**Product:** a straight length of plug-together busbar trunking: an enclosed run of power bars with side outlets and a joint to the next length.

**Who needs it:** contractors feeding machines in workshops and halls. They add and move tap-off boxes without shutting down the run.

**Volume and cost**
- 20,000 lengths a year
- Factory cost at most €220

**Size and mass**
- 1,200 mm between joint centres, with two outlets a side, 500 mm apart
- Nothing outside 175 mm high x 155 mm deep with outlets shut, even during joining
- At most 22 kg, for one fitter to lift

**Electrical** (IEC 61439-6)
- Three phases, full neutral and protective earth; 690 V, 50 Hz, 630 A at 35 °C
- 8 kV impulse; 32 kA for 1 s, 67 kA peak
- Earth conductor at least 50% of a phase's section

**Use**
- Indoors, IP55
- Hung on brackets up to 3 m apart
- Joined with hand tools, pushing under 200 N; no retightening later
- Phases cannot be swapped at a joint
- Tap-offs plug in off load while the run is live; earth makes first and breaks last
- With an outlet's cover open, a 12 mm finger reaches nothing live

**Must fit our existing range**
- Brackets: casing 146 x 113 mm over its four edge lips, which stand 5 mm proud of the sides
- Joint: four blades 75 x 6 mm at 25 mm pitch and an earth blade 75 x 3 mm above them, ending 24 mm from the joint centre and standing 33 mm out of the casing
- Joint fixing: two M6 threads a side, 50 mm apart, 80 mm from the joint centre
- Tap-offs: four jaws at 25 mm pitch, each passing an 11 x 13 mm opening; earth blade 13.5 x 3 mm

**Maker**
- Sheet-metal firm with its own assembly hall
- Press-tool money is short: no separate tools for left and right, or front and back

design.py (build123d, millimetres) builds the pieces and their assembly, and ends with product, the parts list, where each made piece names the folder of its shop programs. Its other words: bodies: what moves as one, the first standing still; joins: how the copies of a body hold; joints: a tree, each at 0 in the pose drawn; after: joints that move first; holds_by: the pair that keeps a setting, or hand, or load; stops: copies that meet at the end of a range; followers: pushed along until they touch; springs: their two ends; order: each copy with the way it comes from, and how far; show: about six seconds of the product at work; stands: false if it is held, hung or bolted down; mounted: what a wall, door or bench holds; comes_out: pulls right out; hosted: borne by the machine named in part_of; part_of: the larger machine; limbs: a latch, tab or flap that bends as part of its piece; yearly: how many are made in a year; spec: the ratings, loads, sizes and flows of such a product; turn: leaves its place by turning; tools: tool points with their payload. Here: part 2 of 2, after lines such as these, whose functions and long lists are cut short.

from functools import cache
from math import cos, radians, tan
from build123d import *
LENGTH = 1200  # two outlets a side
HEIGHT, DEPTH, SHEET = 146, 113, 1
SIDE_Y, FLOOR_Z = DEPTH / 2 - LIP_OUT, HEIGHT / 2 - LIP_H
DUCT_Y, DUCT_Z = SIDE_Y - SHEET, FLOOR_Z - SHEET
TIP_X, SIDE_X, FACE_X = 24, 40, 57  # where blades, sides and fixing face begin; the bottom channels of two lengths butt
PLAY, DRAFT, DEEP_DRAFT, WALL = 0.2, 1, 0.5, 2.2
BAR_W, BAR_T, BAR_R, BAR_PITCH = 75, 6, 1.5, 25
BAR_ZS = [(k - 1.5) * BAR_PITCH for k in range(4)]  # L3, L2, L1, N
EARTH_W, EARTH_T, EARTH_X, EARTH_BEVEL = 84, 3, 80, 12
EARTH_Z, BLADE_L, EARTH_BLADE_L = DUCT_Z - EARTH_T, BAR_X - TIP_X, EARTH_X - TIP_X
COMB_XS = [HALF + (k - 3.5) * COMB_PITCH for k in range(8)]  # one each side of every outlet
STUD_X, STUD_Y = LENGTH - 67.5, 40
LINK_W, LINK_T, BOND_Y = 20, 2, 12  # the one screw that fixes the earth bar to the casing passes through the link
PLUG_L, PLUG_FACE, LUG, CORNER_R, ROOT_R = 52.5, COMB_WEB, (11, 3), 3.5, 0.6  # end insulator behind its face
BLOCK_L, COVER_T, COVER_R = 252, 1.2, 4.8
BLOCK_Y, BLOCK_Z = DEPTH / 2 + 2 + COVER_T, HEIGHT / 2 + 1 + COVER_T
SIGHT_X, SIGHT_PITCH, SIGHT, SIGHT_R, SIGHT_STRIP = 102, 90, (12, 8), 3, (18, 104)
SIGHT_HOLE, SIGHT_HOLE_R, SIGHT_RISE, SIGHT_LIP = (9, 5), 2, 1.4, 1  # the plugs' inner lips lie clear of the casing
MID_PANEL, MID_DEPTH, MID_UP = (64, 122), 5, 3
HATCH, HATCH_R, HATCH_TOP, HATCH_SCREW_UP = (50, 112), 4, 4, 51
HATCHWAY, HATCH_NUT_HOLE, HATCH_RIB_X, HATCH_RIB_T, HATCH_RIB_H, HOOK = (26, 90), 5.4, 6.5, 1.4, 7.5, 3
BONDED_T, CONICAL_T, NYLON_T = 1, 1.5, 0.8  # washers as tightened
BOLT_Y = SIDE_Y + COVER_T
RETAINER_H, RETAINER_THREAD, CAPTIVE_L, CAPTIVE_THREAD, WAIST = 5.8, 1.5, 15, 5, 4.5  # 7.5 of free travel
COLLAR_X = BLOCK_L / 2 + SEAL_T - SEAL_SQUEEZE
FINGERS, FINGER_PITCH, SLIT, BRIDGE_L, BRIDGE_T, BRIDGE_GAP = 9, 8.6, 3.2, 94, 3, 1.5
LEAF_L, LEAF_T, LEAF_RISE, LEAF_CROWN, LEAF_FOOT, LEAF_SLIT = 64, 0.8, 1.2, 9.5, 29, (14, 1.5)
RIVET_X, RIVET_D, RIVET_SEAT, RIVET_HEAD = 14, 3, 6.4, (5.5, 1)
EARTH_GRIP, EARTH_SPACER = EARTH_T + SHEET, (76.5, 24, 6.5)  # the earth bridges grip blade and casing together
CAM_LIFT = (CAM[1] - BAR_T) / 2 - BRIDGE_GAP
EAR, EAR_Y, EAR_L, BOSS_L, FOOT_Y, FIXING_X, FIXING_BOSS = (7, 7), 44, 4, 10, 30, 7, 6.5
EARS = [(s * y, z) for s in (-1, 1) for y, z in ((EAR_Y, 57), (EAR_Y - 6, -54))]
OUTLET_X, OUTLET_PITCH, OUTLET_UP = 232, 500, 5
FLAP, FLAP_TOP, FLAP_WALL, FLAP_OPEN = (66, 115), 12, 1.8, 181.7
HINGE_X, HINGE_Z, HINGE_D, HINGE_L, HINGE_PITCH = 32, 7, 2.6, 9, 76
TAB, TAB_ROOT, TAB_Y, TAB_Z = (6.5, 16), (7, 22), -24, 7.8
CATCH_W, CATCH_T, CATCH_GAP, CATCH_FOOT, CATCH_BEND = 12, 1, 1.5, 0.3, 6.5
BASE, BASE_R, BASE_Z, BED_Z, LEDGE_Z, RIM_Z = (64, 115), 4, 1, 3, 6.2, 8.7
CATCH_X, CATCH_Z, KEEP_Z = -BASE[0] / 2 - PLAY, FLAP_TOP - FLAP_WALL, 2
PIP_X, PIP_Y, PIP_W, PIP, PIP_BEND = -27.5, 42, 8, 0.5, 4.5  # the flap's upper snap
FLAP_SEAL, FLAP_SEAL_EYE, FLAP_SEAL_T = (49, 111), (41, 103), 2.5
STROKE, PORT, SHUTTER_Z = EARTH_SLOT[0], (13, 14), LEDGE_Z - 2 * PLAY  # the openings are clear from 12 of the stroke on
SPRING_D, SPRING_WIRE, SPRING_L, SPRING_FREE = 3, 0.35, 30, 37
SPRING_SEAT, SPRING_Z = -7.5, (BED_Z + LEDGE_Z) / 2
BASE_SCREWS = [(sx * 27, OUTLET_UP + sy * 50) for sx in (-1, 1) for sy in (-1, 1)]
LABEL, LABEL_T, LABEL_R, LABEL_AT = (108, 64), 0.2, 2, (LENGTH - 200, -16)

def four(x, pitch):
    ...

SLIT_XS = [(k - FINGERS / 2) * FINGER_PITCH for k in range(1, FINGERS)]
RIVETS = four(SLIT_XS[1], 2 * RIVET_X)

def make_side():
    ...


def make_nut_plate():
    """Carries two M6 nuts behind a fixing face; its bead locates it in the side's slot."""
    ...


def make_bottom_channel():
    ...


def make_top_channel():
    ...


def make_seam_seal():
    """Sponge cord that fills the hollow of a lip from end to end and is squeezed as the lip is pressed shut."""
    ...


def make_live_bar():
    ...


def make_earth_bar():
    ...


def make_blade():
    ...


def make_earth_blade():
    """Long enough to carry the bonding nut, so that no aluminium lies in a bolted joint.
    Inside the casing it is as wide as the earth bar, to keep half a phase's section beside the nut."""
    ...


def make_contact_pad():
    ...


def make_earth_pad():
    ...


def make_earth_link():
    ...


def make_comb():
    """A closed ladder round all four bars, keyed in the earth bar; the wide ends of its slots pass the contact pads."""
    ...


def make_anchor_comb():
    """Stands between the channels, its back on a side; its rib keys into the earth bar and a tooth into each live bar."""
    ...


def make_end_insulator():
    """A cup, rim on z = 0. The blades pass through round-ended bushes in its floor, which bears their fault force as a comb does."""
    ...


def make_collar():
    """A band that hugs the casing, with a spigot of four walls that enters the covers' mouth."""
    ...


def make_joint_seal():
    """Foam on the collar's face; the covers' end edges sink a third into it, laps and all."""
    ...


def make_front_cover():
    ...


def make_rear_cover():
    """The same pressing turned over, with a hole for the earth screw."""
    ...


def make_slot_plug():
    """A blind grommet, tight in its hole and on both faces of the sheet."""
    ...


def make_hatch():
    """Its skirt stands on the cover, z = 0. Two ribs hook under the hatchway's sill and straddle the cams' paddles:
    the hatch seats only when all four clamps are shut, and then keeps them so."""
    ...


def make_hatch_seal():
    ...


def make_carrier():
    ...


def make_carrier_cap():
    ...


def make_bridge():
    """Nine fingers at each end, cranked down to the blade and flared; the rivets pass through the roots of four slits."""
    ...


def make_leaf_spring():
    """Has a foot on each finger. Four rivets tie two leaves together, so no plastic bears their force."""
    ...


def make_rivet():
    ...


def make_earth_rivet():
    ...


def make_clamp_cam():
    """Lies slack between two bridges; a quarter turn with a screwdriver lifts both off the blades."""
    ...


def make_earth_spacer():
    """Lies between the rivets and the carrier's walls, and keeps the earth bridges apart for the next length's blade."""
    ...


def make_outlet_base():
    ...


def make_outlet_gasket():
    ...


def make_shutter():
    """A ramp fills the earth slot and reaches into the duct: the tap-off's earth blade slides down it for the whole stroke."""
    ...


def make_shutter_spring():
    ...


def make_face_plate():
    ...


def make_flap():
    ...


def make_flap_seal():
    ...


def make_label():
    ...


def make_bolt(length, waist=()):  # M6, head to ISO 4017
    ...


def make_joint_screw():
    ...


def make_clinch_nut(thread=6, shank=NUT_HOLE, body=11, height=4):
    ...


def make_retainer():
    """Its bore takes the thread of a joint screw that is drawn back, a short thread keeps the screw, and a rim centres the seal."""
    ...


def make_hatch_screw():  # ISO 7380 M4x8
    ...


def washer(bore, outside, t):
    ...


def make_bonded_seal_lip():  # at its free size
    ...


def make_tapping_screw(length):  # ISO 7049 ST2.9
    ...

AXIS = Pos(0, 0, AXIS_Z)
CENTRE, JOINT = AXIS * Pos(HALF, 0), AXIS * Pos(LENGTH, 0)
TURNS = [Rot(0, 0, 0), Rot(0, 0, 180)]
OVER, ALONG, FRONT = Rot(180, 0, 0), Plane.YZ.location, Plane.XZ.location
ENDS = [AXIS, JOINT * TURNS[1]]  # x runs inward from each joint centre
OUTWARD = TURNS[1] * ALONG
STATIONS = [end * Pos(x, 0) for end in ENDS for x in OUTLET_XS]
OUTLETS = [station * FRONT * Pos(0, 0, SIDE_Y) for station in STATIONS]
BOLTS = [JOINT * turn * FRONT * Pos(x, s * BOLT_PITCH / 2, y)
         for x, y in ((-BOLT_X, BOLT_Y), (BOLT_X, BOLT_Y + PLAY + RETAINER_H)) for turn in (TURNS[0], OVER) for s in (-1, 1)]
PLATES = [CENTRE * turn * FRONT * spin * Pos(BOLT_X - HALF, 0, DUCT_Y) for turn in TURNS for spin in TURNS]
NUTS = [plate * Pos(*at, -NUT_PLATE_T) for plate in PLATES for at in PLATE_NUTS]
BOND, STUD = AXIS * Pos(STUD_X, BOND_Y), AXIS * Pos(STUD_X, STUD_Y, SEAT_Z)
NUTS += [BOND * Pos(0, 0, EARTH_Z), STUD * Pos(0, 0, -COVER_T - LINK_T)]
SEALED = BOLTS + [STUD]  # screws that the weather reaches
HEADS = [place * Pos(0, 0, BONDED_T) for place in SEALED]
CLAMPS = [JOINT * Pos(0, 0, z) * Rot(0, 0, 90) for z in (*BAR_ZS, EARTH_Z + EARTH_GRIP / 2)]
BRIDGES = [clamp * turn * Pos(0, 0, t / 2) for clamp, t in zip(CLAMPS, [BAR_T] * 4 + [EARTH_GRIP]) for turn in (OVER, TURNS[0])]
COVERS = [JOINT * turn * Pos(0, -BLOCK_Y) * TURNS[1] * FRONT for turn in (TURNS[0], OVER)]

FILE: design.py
SIGHTS = [cover * Pos(x, y, BLOCK_Y - BOLT_Y - SIGHT_RISE + COVER_T / 2 - PLAY * (x < 0))
          for cover in COVERS for x, y in four(SIGHT_X, SIGHT_PITCH)]
SILL = JOINT * FRONT * Pos(0, 0, BLOCK_Y - MID_DEPTH)
BUTTON = SILL * Pos(0, HATCH_SCREW_UP)
SPRING = Pos(SPRING_SEAT, BAR_PITCH, SPRING_Z) * ALONG

if __name__ == "__main__":
    live_bar, tip, earth_tip, pad, earth_pad = make_live_bar(), make_blade(), make_earth_blade(), make_contact_pad(), make_earth_pad()
    side, plain_comb, anchor_comb, plug = make_side(), make_comb(), make_anchor_comb(), make_end_insulator()
    collar, joint_seal, bridge, leaf = make_collar(), make_joint_seal(), make_bridge(), make_leaf_spring()
    base, gasket, shutter, spring = make_outlet_base(), make_outlet_gasket(), make_shutter(), make_shutter_spring()
    slot_plug, seam_seal, cam = make_slot_plug(), make_seam_seal(), make_clamp_cam()
    rivet, earth_rivet, joint_screw = make_rivet(), make_earth_rivet(), make_joint_screw()
    face_plate, flap, flap_seal = make_face_plate(), make_flap(), make_flap_seal()
    bolt, nut, nut_plate = make_bolt(10), make_clinch_nut(), make_nut_plate()
    retainer, seal_ring, seal_lip = make_retainer(), washer(8.25, 11, BONDED_T), make_bonded_seal_lip()
    base_screw, fixing_screw, carrier_screw = make_tapping_screw(6.5), make_tapping_screw(9.5), make_tapping_screw(13)
    assembly = Compound(children=[
        CENTRE * OVER * make_bottom_channel(),  # Bottom channel-1
        CENTRE * make_top_channel(),  # Top channel-1
        CENTRE * FRONT * Pos(0, 0, SIDE_Y) * side,  # Front side-1
        CENTRE * TURNS[1] * FRONT * Pos(0, 0, SIDE_Y) * side,  # Rear side-1
        *[CENTRE * turn * flip * Pos(0, SIDE_Y, FLOOR_Z + SHEET) * seam_seal for turn in TURNS for flip in (TURNS[0], Rot(0, 180, 0))],  # Seam seal
        *[place * nut_plate for place in PLATES],  # Nut plate
        *[CENTRE * Pos(0, 0, z) * live_bar for z in BAR_ZS],  # Live bar
        *[end * Pos(TIP_X, 0, z) * FRONT * tip for z in BAR_ZS for end in ENDS],  # Blade
        *[station * Pos(0, 0, z) * TURNS[1] * pad for z in BAR_ZS for station in STATIONS],  # Contact pad
        CENTRE * Pos(0, 0, EARTH_Z + EARTH_T / 2) * make_earth_bar(),  # Earth bar-1
        *[end * Pos(TIP_X, 0, EARTH_Z) * FRONT * earth_tip for end in ENDS],  # Earth blade
        *[station * Pos(0, 0, EARTH_Z) * TURNS[1] * earth_pad for station in STATIONS],  # Earth pad
        AXIS * Pos(STUD_X, 0, FLOOR_Z) * make_earth_link(),  # Earth link-1
        *[place * OVER * nut for place in NUTS],  # Clinch nut
        BOND * Pos(0, 0, FLOOR_Z + LINK_T) * washer(6.4, 14, CONICAL_T),  # Conical washer-1
        BOND * Pos(0, 0, FLOOR_Z + LINK_T + CONICAL_T) * make_bolt(12),  # Link screw-1
        *[AXIS * Pos(x, 0) * ALONG * plain_comb for x in COMB_XS],  # Comb
        *[CENTRE * turn * Pos(0, DUCT_Y - PLAY / 2) * FRONT * anchor_comb for turn in TURNS],  # Anchor comb
        *[end * Pos(FACE_X + PLUG_L, 0) * OUTWARD * plug for end in ENDS],  # End insulator
        *[end * Pos(COLLAR_X, 0) * OUTWARD * collar for end in ENDS],  # Collar
        *[end * Pos(COLLAR_X, 0) * OUTWARD * joint_seal for end in ENDS],  # Joint seal
        JOINT * OUTWARD * make_carrier(),  # Carrier-1
        JOINT * ALONG * make_carrier_cap(),  # Carrier cap-1
        *[JOINT * ALONG * Pos(*at, EAR_L) * carrier_screw for at in EARS],  # Carrier screw
        JOINT * Pos(-FIXING_X, 0, -FLOOR_Z) * OVER * fixing_screw,  # Fixing screw-1
        *[place * bridge for place in BRIDGES],  # Bridge
        *[place * leaf for place in BRIDGES],  # Leaf spring
        *[clamp * Pos(*at) * rivet for clamp in CLAMPS[:4] for at in RIVETS],  # Rivet
        *[CLAMPS[4] * Pos(*at) * earth_rivet for at in RIVETS],  # Earth rivet
        BRIDGES[8] * Pos(0, 0, BRIDGE_GAP - EARTH_SPACER[2] / 2) * make_earth_spacer(),  # Earth spacer-1
        *[JOINT * Pos(0, 0, z) * OUTWARD * cam for z in BAR_ZS],  # Clamp cam
        COVERS[0] * make_front_cover(),  # Front cover-1
        COVERS[1] * make_rear_cover(),  # Rear cover-1
        *[place * slot_plug for place in SIGHTS],  # Slot plug
        SILL * make_hatch(),  # Hatch-1
        SILL * Pos(0, 0, HATCH_TOP - WALL - FLAP_SEAL_T) * make_hatch_seal(),  # Hatch seal-1
        BUTTON * Pos(0, 0, -COVER_T) * OVER * make_clinch_nut(4, HATCH_NUT_HOLE, 7.9, 2),  # Hatch nut-1
        BUTTON * Pos(0, 0, HATCH_TOP) * washer(4.3, 9, NYLON_T),  # Hatch washer-1
        BUTTON * Pos(0, 0, HATCH_TOP + NYLON_T) * make_hatch_screw(),  # Hatch screw-1
        *[place * bolt for place in HEADS[:4]],  # Cover screw
        *[place * joint_screw for place in HEADS[4:8]],  # Joint screw
        HEADS[8] * bolt,  # Earth screw-1
        *[place * seal_ring for place in SEALED],  # Bonded seal ring
        *[place * seal_lip for place in SEALED],  # Bonded seal lip
        *[place * Pos(0, 0, -RETAINER_H) * retainer for place in BOLTS[4:]],  # Retainer
        *[outlet * gasket for outlet in OUTLETS],  # Outlet gasket
        *[outlet * base for outlet in OUTLETS],  # Outlet base
        *[outlet * Pos(x, y, BED_Z) * base_screw for outlet in OUTLETS for x, y in BASE_SCREWS],  # Base screw
        *[outlet * shutter for outlet in OUTLETS],  # Shutter
        *[outlet * SPRING * spring for outlet in OUTLETS],  # Shutter spring
        *[outlet * face_plate for outlet in OUTLETS],  # Face plate
        *[outlet * flap for outlet in OUTLETS],  # Flap
        *[outlet * Pos(0, 0, CATCH_Z - FLAP_SEAL_T) * flap_seal for outlet in OUTLETS],  # Flap seal
        AXIS * FRONT * Pos(*LABEL_AT, SIDE_Y) * make_label(),  # Label-1
    ])


def copies(name, last, first=1):
    return [f"{name}-{k}" for k in range(first, last + 1)]


def put(names, way, travel):
    return {"put": [names] if isinstance(names, str) else names, "from": list(way), "travel": travel}


def sealed(last, first):
    return copies("Bonded seal ring", last, first) + copies("Bonded seal lip", last, first)


def point(place, *at):
    return list((place * Pos(*at)).position)


RIGHT, LEFT, BACK, FORE, UP, DOWN = (1, 0, 0), (-1, 0, 0), (0, 1, 0), (0, -1, 0), (0, 0, 1), (0, 0, -1)
PAINT, WHITE, STEEL = "#eceeea paint", "#eceeea plastic", "galvanised steel DX51D"
BONDED_SEAL = "bonded seal M6, 6.7 x 11 x 1, nitrile, 400 bar"
CAPTIVE_SCREW = "captive hexagon screw M6 x 15, waisted shank, class 8.8, with self-clinching retainer"
# Foam is soft closed-cell EPDM (50 kPa at 40 % squeeze), and the copper is half hard
MADE = {
    "Bottom channel": (STEEL, PAINT), "Top channel": (STEEL, PAINT), "Front side": (STEEL, PAINT), "Rear side": (STEEL, PAINT),
    "Front cover": (STEEL, PAINT), "Rear cover": (STEEL, PAINT), "Nut plate": (STEEL, PAINT),
    "Live bar": ("aluminium 6101-T6", "aluminium"), "Earth bar": ("aluminium 6101-T6", "aluminium"),
    "Blade": ("copper ETP", "gold"), "Earth blade": ("copper ETP", "gold"),  # silver with a yellow passivation
    "Earth link": ("copper ETP", "tin"),
    "Contact pad": ("copper ETP", "silver"), "Earth pad": ("copper ETP", "silver"), "Bridge": ("copper ETP", "silver"),
    "Leaf spring": ("stainless spring steel 301", "stainless steel"), "Earth spacer": ("aluminium 6063-T6", "aluminium"),
    **dict.fromkeys(("Shutter spring", "Rivet", "Earth rivet"), ("stainless steel 304", "stainless steel")),
    "Comb": ("PBT-GF30 V0", "black plastic"), "Anchor comb": ("PBT-GF30 V0", "black plastic"),
    "End insulator": ("PBT-GF30 V0", "black plastic"), "Carrier": ("PBT-GF30 V0", "black plastic"),
    "Shutter": ("PBT-GF30 V0", "black plastic"), "Outlet base": ("PC V0", WHITE), "Face plate": ("PC V0", WHITE),
    "Flap": ("PC-ABS V0", WHITE), "Collar": ("PC-ABS V0", WHITE), "Joint seal": ("foam", "#e2e3df rubber"),
    "Outlet gasket": ("foam", "light grey rubber"), "Flap seal": ("foam", "light grey rubber"),
    "Seam seal": ("foam", "light grey rubber"), "Hatch seal": ("foam", "light grey rubber"), "Hatch": ("PC-ABS V0", WHITE),
    "Carrier cap": ("PBT-GF30 V0", "black plastic"), "Clamp cam": ("BMC", "grey plastic"),
    "Slot plug": ("rubber EPDM", "black rubber"), "Label": ("polyester film", "#dfe1ea plastic"),
}
pieces = {name: {"folder": name.lower().replace(" ", "_"), "material": material, "finish": finish}
          for name, (material, finish) in MADE.items()}
pieces["Front side"]["folder"] = pieces["Rear side"]["folder"] = "side"
pieces["Leaf spring"]["flexible"] = True
for name in ("Top channel", "Bottom channel", "Rivet", "Earth rivet"):
    pieces[name]["set"] = True
NUMBERED = [(k, outlet, Plane(outlet)) for k, outlet in enumerate(OUTLETS, 1)]
ONE_TO_FOUR = range(1, 5)
TIES = [copies("Rivet", 4 * k, 4 * k - 3) for k in ONE_TO_FOUR] + [copies("Earth rivet", 4)]
UNSCREWED, HATCH_OFF = 90 * 360, 75  # the screw is free after four turns, and is drawn clear of the hatch's way

product = {
    "name": "Straight busbar trunking length, 630 A",
    "yearly": 20000,
    "part_of": "busbar trunking run",
    "stands": False,
    "mounted": ["Bottom channel-1"],  # brackets grip the lips
    "pieces": pieces | {  # all screws come with a locking and sealing coat on the thread
        "Clinch nut": {"bought": "CLINCH M6"},
        "Cover screw": {"bought": "ISO4017 M6x10"},
        "Joint screw": {"bought": CAPTIVE_SCREW, "material": "steel, class 8.8",
                        "finish": "zinc steel", "grams": 5, "hosted": True,  # these go into the nuts of the next length
                        "threads": [{"male": True, "d": 6, "pitch": 1, "from": [0, 0, CAPTIVE_THREAD - CAPTIVE_L], "to": [0, 0, -CAPTIVE_L]}]},
        "Earth screw": {"bought": "ISO4017 M6x10"},
        "Link screw": {"bought": "ISO4017 M6x12"},
        "Conical washer": {"bought": "conical spring washer DIN 6796 M6, 6.4 x 14 x 1.5", "material": "spring steel",
                           "finish": "zinc steel", "grams": 1.4},
        "Bonded seal ring": {"bought": BONDED_SEAL, "material": "zinc steel", "finish": "zinc steel", "grams": 0.32},
        "Bonded seal lip": {"bought": BONDED_SEAL, "material": "rubber", "finish": "black", "grams": 0.023},
        "Retainer": {"bought": CAPTIVE_SCREW, "material": "steel", "finish": "zinc steel", "grams": 4.4},
        "Hatch screw": {"bought": "ISO7380 M4x8", "finish": PAINT},
        "Hatch washer": {"bought": "NYLON M4"},
        "Hatch nut": {"bought": "CLINCH M4"},
        "Base screw": {"bought": "TAPPING 2.9x6.5"},  # short, to keep clear of the live bars
        "Fixing screw": {"bought": "TAPPING 2.9x9.5"},
        "Carrier screw": {"bought": "TAPPING 2.9x13"},
    },
    "bodies": {"casing": ["Bottom channel-1"],
               "hatch": ["Hatch-1", "Hatch seal-1"], "hatch screw": ["Hatch screw-1", "Hatch washer-1"],
               **{f"cam {k}": [f"Clamp cam-{k}"] for k in ONE_TO_FOUR},
               **{f"bridge {k}": [f"Bridge-{k}"] for k in range(1, 9)},
               **{f"flap {k}": [f"Flap-{k}", f"Flap seal-{k}"] for k in ONE_TO_FOUR},
               **{f"shutter {k}": [f"Shutter-{k}"] for k in ONE_TO_FOUR}},
    "joins": [
        # the lips are pressed shut over the sides' hooks and the seam seals
        *[[f"{s} side-1", f"{c} channel-1", "crimp"] for s in ("Front", "Rear") for c in ("Top", "Bottom")],
        *[[f"Nut plate-{k}", "Front side-1" if k <= 2 else "Rear side-1", "weld"] for k in ONE_TO_FOUR],  # spot welds
        *[[f"Clinch nut-{k + 1}", f"Nut plate-{k // 2 + 1}", "press"] for k in range(8)],
        ["Clinch nut-9", "Earth blade-2", "press"], ["Clinch nut-10", "Earth link-1", "press"], ["Hatch nut-1", "Front cover-1", "press"],
        *[[f"Retainer-{k}", "Front cover-1" if k <= 2 else "Rear cover-1", "press"] for k in ONE_TO_FOUR],
        ["Front cover-1", "Rear cover-1", "weld"],  # each lap has eight spot welds through a sealer; drawn dry
        *[[rivet, f"Leaf spring-{2 * k + 1}", "stake"] for k, rivets in enumerate(TIES) for rivet in rivets],
        *[[f"Flap-{k}", f"Outlet base-{k}", "snap"] for k in ONE_TO_FOUR],
        # copper to aluminium in the solid state: pads by ultrasound, blades by friction stir between run-off tabs, which takes no length
        *[[f"Blade-{k + 1}", f"Live bar-{k // 2 + 1}", "stir"] for k in range(8)],
        *[[name, "Earth bar-1", "stir"] for name in copies("Earth blade", 2)],
        *[[f"Contact pad-{k + 1}", f"Live bar-{k // 4 + 1}", "weld"] for k in range(16)],
        *[[name, "Earth bar-1", "weld"] for name in copies("Earth pad", 4)],
        *[[name, "Top channel-1", "glue"] for name in copies("Collar", 2)],  # bedded in sealant all round the casing
        *[[f"Joint seal-{k}", f"Collar-{k}", "glue"] for k in (1, 2)],
        *[[f"Face plate-{k}", f"Outlet base-{k}", "weld"] for k in ONE_TO_FOUR],  # by ultrasound; no energy director
        *[[f"Flap seal-{k}", f"Flap-{k}", "glue"] for k in ONE_TO_FOUR],
        *[[f"Seam seal-{k}", "Rear side-1" if k <= 2 else "Front side-1", "glue"] for k in ONE_TO_FOUR],  # self-adhesive
        ["Hatch seal-1", "Hatch-1", "glue"],
        ["Label-1", "Front side-1", "glue"],
    ],
    # A catch holds its flap only when shut; an open flap swings freely on its upright hinge
    "joints": [joint for k, outlet, axes in NUMBERED for joint in (
        {"name": f"flap {k}", "type": "hinge", "on": "casing", "moves": f"flap {k}", "at": point(outlet, HINGE_X, OUTLET_UP, HINGE_Z),
         "axis": UP, "range": [0, FLAP_OPEN], "after": {f"catch {k}": CATCH_BEND, f"pip {k}": PIP_BEND},
         "holds_by": [f"Flap-{k}", f"Outlet base-{k}"]},
        {"name": f"shutter {k}", "type": "slide", "on": "casing", "moves": f"shutter {k}", "at": point(outlet, 0, OUTLET_UP, BED_Z),
         "axis": list(axes.x_dir), "range": [0, STROKE]})] + [
        {"name": "hatch", "type": "slide", "on": "casing", "moves": "hatch", "at": point(SILL, 0, 0, 0), "axis": [0, -1, 1],
         "range": [0, HATCH_OFF], "comes_out": True, "after": {"hatch screw": UNSCREWED}, "holds_by": "hand"},
        {"name": "hatch screw", "type": "screw", "on": "casing", "moves": "hatch screw", "at": point(BUTTON, 0, 0, 0), "axis": FORE,
         "pitch": 0.7, "range": [0, UNSCREWED], "comes_out": True},
        *[{"name": f"cam {k}", "type": "hinge", "on": "casing", "moves": f"cam {k}", "at": point(CLAMPS[k - 1], 0, 0, 0), "axis": FORE,
           "after": {"hatch screw": UNSCREWED, "hatch": HATCH_OFF}} for k in ONE_TO_FOUR],
        *[{"name": f"bridge {k}", "type": "slide", "on": "casing", "moves": f"bridge {k}", "at": point(BRIDGES[k - 1], 0, 0, 0),
           "axis": DOWN if k % 2 else UP, "range": [0, CAM_LIFT + 0.1]} for k in range(1, 9)]],
    "followers": [{"joint": f"bridge {k}", "between": [f"Bridge-{k}", f"Clamp cam-{(k + 1) // 2}"], "toward": -1} for k in range(1, 9)],
    "limbs": [limb for k, outlet, _ in NUMBERED for limb in (
        {"name": f"catch {k}", "of": f"Flap-{k}", "at": point(outlet, CATCH_X - CATCH_T / 2, TAB_Y, CATCH_Z - PLAY),
         "axis": UP, "range": [0, CATCH_BEND],
         "box": [[CATCH_X - 10, TAB_Y - TAB[1] / 2 - PLAY, 0], [CATCH_X + 1, TAB_Y + TAB[1] / 2 + PLAY, CATCH_Z - PLAY]]},
        {"name": f"pip {k}", "of": f"Flap-{k}", "at": point(outlet, PIP_X + CATCH_T / 2, PIP_Y, CATCH_Z - 1),
         "axis": DOWN, "range": [0, PIP_BEND],
         "box": [[PIP_X - 1, PIP_Y - PIP_W / 2 - 1, 0], [PIP_X + 2, PIP_Y + PIP_W / 2 + 1, CATCH_Z - 1]]})],
    "stops": [stop for k in ONE_TO_FOUR for stop in (
        {"joint": f"flap {k}", "at": 0, "between": [f"Flap-{k}", f"Outlet base-{k}"]},
        {"joint": f"flap {k}", "at": FLAP_OPEN, "between": [f"Flap-{k}", "Front side-1" if k <= 2 else "Rear side-1"]},
        {"joint": f"shutter {k}", "at": 0, "between": [f"Shutter-{k}", f"Outlet base-{k}"]},
        {"joint": f"shutter {k}", "at": STROKE, "between": [f"Shutter-{k}", f"Outlet base-{k}"]})] + [
        {"joint": "hatch", "at": 0, "between": ["Hatch-1", "Front cover-1"]}],
    "springs": [{"copy": f"Shutter spring-{k}", "from": [f"shutter {k}", point(outlet * SPRING, 0, 0, 0)],
                 "to": ["casing", point(outlet * SPRING, 0, 0, SPRING_L)]} for k, outlet, _ in NUMBERED] + [
        {"copy": f"Leaf spring-{k}", "from": ["casing", point(place, SLIT_XS[1] + 2, RIVET_X, RIVET_SEAT)],
         "to": [f"bridge {k}", point(place, SLIT_XS[1] + 2, LEAF_FOOT, BRIDGE_GAP + BRIDGE_T)]} for k, place in enumerate(BRIDGES[:8], 1)],
    "order": [
        *[{"group": f"phase {k}", "steps": [
            {"put": [f"Live bar-{k}"]}, put(f"Blade-{2 * k - 1}", LEFT, 20), put(f"Blade-{2 * k}", RIGHT, 20),
            put(copies("Contact pad", 4 * k - 2, 4 * k - 3), FORE, 30), put(copies("Contact pad", 4 * k, 4 * k - 1), BACK, 30)]}
          for k in ONE_TO_FOUR],
        {"group": "earth", "steps": [{"put": ["Earth bar-1"]}, put("Earth blade-1", LEFT, 20), put("Earth blade-2", RIGHT, 20),
                                     put(copies("Earth pad", 4) + ["Clinch nut-9"], DOWN, 20)]},
        *[{"group": f"plate {k}", "steps": [{"put": [f"Nut plate-{k}"]},
                                            put(copies("Clinch nut", 2 * k, 2 * k - 1), BACK if k <= 2 else FORE, 20)]}
          for k in ONE_TO_FOUR],
        {"group": "front side", "steps": [{"put": ["Front side-1"]}, put("@plate 1", BACK, 20), put("@plate 2", BACK, 20),
                                          put("Seam seal-3", DOWN, 10), put("Seam seal-4", UP, 10)]},
        {"group": "rear side", "steps": [{"put": ["Rear side-1"]}, put("@plate 3", FORE, 20), put("@plate 4", FORE, 20),
                                         put("Seam seal-1", DOWN, 10), put("Seam seal-2", UP, 10)]},
        {"put": copies("Comb", 8)},  # in a jig
        *[put(f"@phase {k}", LEFT, LENGTH) for k in ONE_TO_FOUR],
        put("@earth", UP, 30),
        put("Anchor comb-1", BACK, 30), put("Anchor comb-2", FORE, 30),
        put("End insulator-1", LEFT, 120), put("End insulator-2", RIGHT, 120),
        put("@front side", FORE, 40), put("@rear side", BACK, 40),
        put("Top channel-1", UP, 30), put("Bottom channel-1", DOWN, 30),
        put("Collar-1", LEFT, 150), put("Collar-2", RIGHT, 150),
        put("Joint seal-1", LEFT, 150), put("Joint seal-2", RIGHT, 150),
        {"group": "link", "steps": [{"put": ["Earth link-1"]}, put("Clinch nut-10", DOWN, 20)]},
        put("@link", UP, 30), put("Conical washer-1", UP, 30), put("Link screw-1", UP, 40),
        # a fixture bends the leaves down to a stop while the rivets are spun over
        *[{"group": f"clamp {k}", "steps": [
            {"put": [f"Leaf spring-{2 * k - 1}"]}, put(f"Bridge-{2 * k - 1}", UP, 20),
            put(f"Clamp cam-{k}" if k <= 4 else "Earth spacer-1", UP, 30),
            put(f"Bridge-{2 * k}", UP, 20), put(f"Leaf spring-{2 * k}", UP, 20), put(rivets, UP, 30)]} for k, rivets in enumerate(TIES, 1)],
        {"group": "contacts", "steps": [{"put": ["Carrier-1"]}, *[put(f"@clamp {k}", RIGHT, 70) for k in range(1, 6)],
                                        put("Carrier cap-1", RIGHT, 70), put(copies("Carrier screw", 4), RIGHT, 80)]},
        put("@contacts", RIGHT, 80), put("Fixing screw-1", DOWN, 30),
        {"group": "sleeve", "steps": [
            {"put": ["Rear cover-1"]}, put("Front cover-1", FORE, 70),
            put(copies("Retainer", 2), FORE, 20), put(copies("Retainer", 4, 3), BACK, 20),
            {"put": ["Hatch nut-1"], "path": [[0, 20, 0], [BLOCK_L, 0, 0]]},
            put(copies("Slot plug", 4), FORE, 20), put(copies("Slot plug", 8, 5), BACK, 20)]},
        put("@sleeve", RIGHT, BLOCK_L),
        *[step for k, out in ((2, FORE), (4, BACK)) for step in (
            put(sealed(k, k - 1) + sealed(k + 4, k + 3), out, 30),
            put(copies("Cover screw", k, k - 1) + copies("Joint screw", k, k - 1), out, 30))],
        put(sealed(9, 9), UP, 30), put("Earth screw-1", UP, 30),
        {"group": "hatch", "steps": [{"put": ["Hatch-1"]}, put("Hatch seal-1", BACK, 20)]},
        put("@hatch", (0, -1, 1), 40), put("Hatch washer-1", FORE, 20), put("Hatch screw-1", FORE, 20),
        *[step for k, outlet, axes in NUMBERED for step in (
            {"group": f"slide {k}", "steps": [{"put": [f"Shutter-{k}"]}, put(f"Shutter spring-{k}", axes.x_dir, 30)]},
            {"group": f"outlet {k}", "steps": [{"put": [f"Outlet base-{k}"]}, put(f"@slide {k}", axes.z_dir, 20),
                                               put(f"Face plate-{k}", axes.z_dir, 20)]},
            {"group": f"lid {k}", "steps": [{"put": [f"Flap-{k}"]}, put(f"Flap seal-{k}", -axes.z_dir, 20)]},
            put(f"Outlet gasket-{k}", axes.z_dir, 30), put(f"@outlet {k}", axes.z_dir, 30),
            put(copies("Base screw", 4 * k, 4 * k - 3), axes.z_dir, 30),
            put(f"@lid {k}", axes.x_dir, 30) | {"turn": {"at": point(outlet, HINGE_X, 0, HINGE_Z), "axis": UP, "angle": 90}})],
        put("Label-1", FORE, 30),
    ],
    "show": [
        {"move": {"hatch screw": UNSCREWED}, "seconds": 0.4},
        {"move": {"hatch": HATCH_OFF}, "seconds": 0.5},
        *[{"move": {f"cam {k}": angle for k in ONE_TO_FOUR}, "seconds": 0.5} for angle in (90, 0)],
        {"move": {"hatch": 0}, "seconds": 0.5},
        {"move": {"hatch screw": 0, "catch 1": CATCH_BEND, "catch 2": CATCH_BEND, "pip 1": PIP_BEND, "pip 2": PIP_BEND}, "seconds": 0.4},
        {"move": {"flap 1": 150, "flap 2": 150}, "seconds": 1.1},
        {"move": {"shutter 1": STROKE, "shutter 2": STROKE}, "seconds": 0.9},
        {"move": {"shutter 1": 0, "shutter 2": 0}, "seconds": 0.6},
        {"move": {"flap 1": 0, "flap 2": 0}, "seconds": 1.1},
        {"move": {"catch 1": 0, "catch 2": 0, "pip 1": 0, "pip 2": 0}, "seconds": 0.2},
    ],
    "spec": {
        "volts": 690, "amps": 630, "hz": 50, "ka": 32, "bil_kv": 8, "watts_lost": 120, "cooling": "AN", "ip": 55,
        "size": [LENGTH + BLOCK_L / 2, None, None], "grams": 18400,
        "mates": [["Blade-1", "trunking joint blades 75 x 6 at 25"], ["Carrier-1", "trunking joint socket 75 x 6 at 25"],
                  ["Face plate-1", "tap-off outlet at 25"], ["Clinch nut-1", "M6"]],
        # A length goes in or out at a free end of the run, with the hatch off, the four cams turned open and the joint screws
        # drawn back into their retainers. Only the greased earth bridges then grip it.
        "swap": {"pull": [-1, 0, 0], "grip": "Bottom channel-1", "release": "joint screws and clamp cams", "live": False, "tools": True},
    },
}
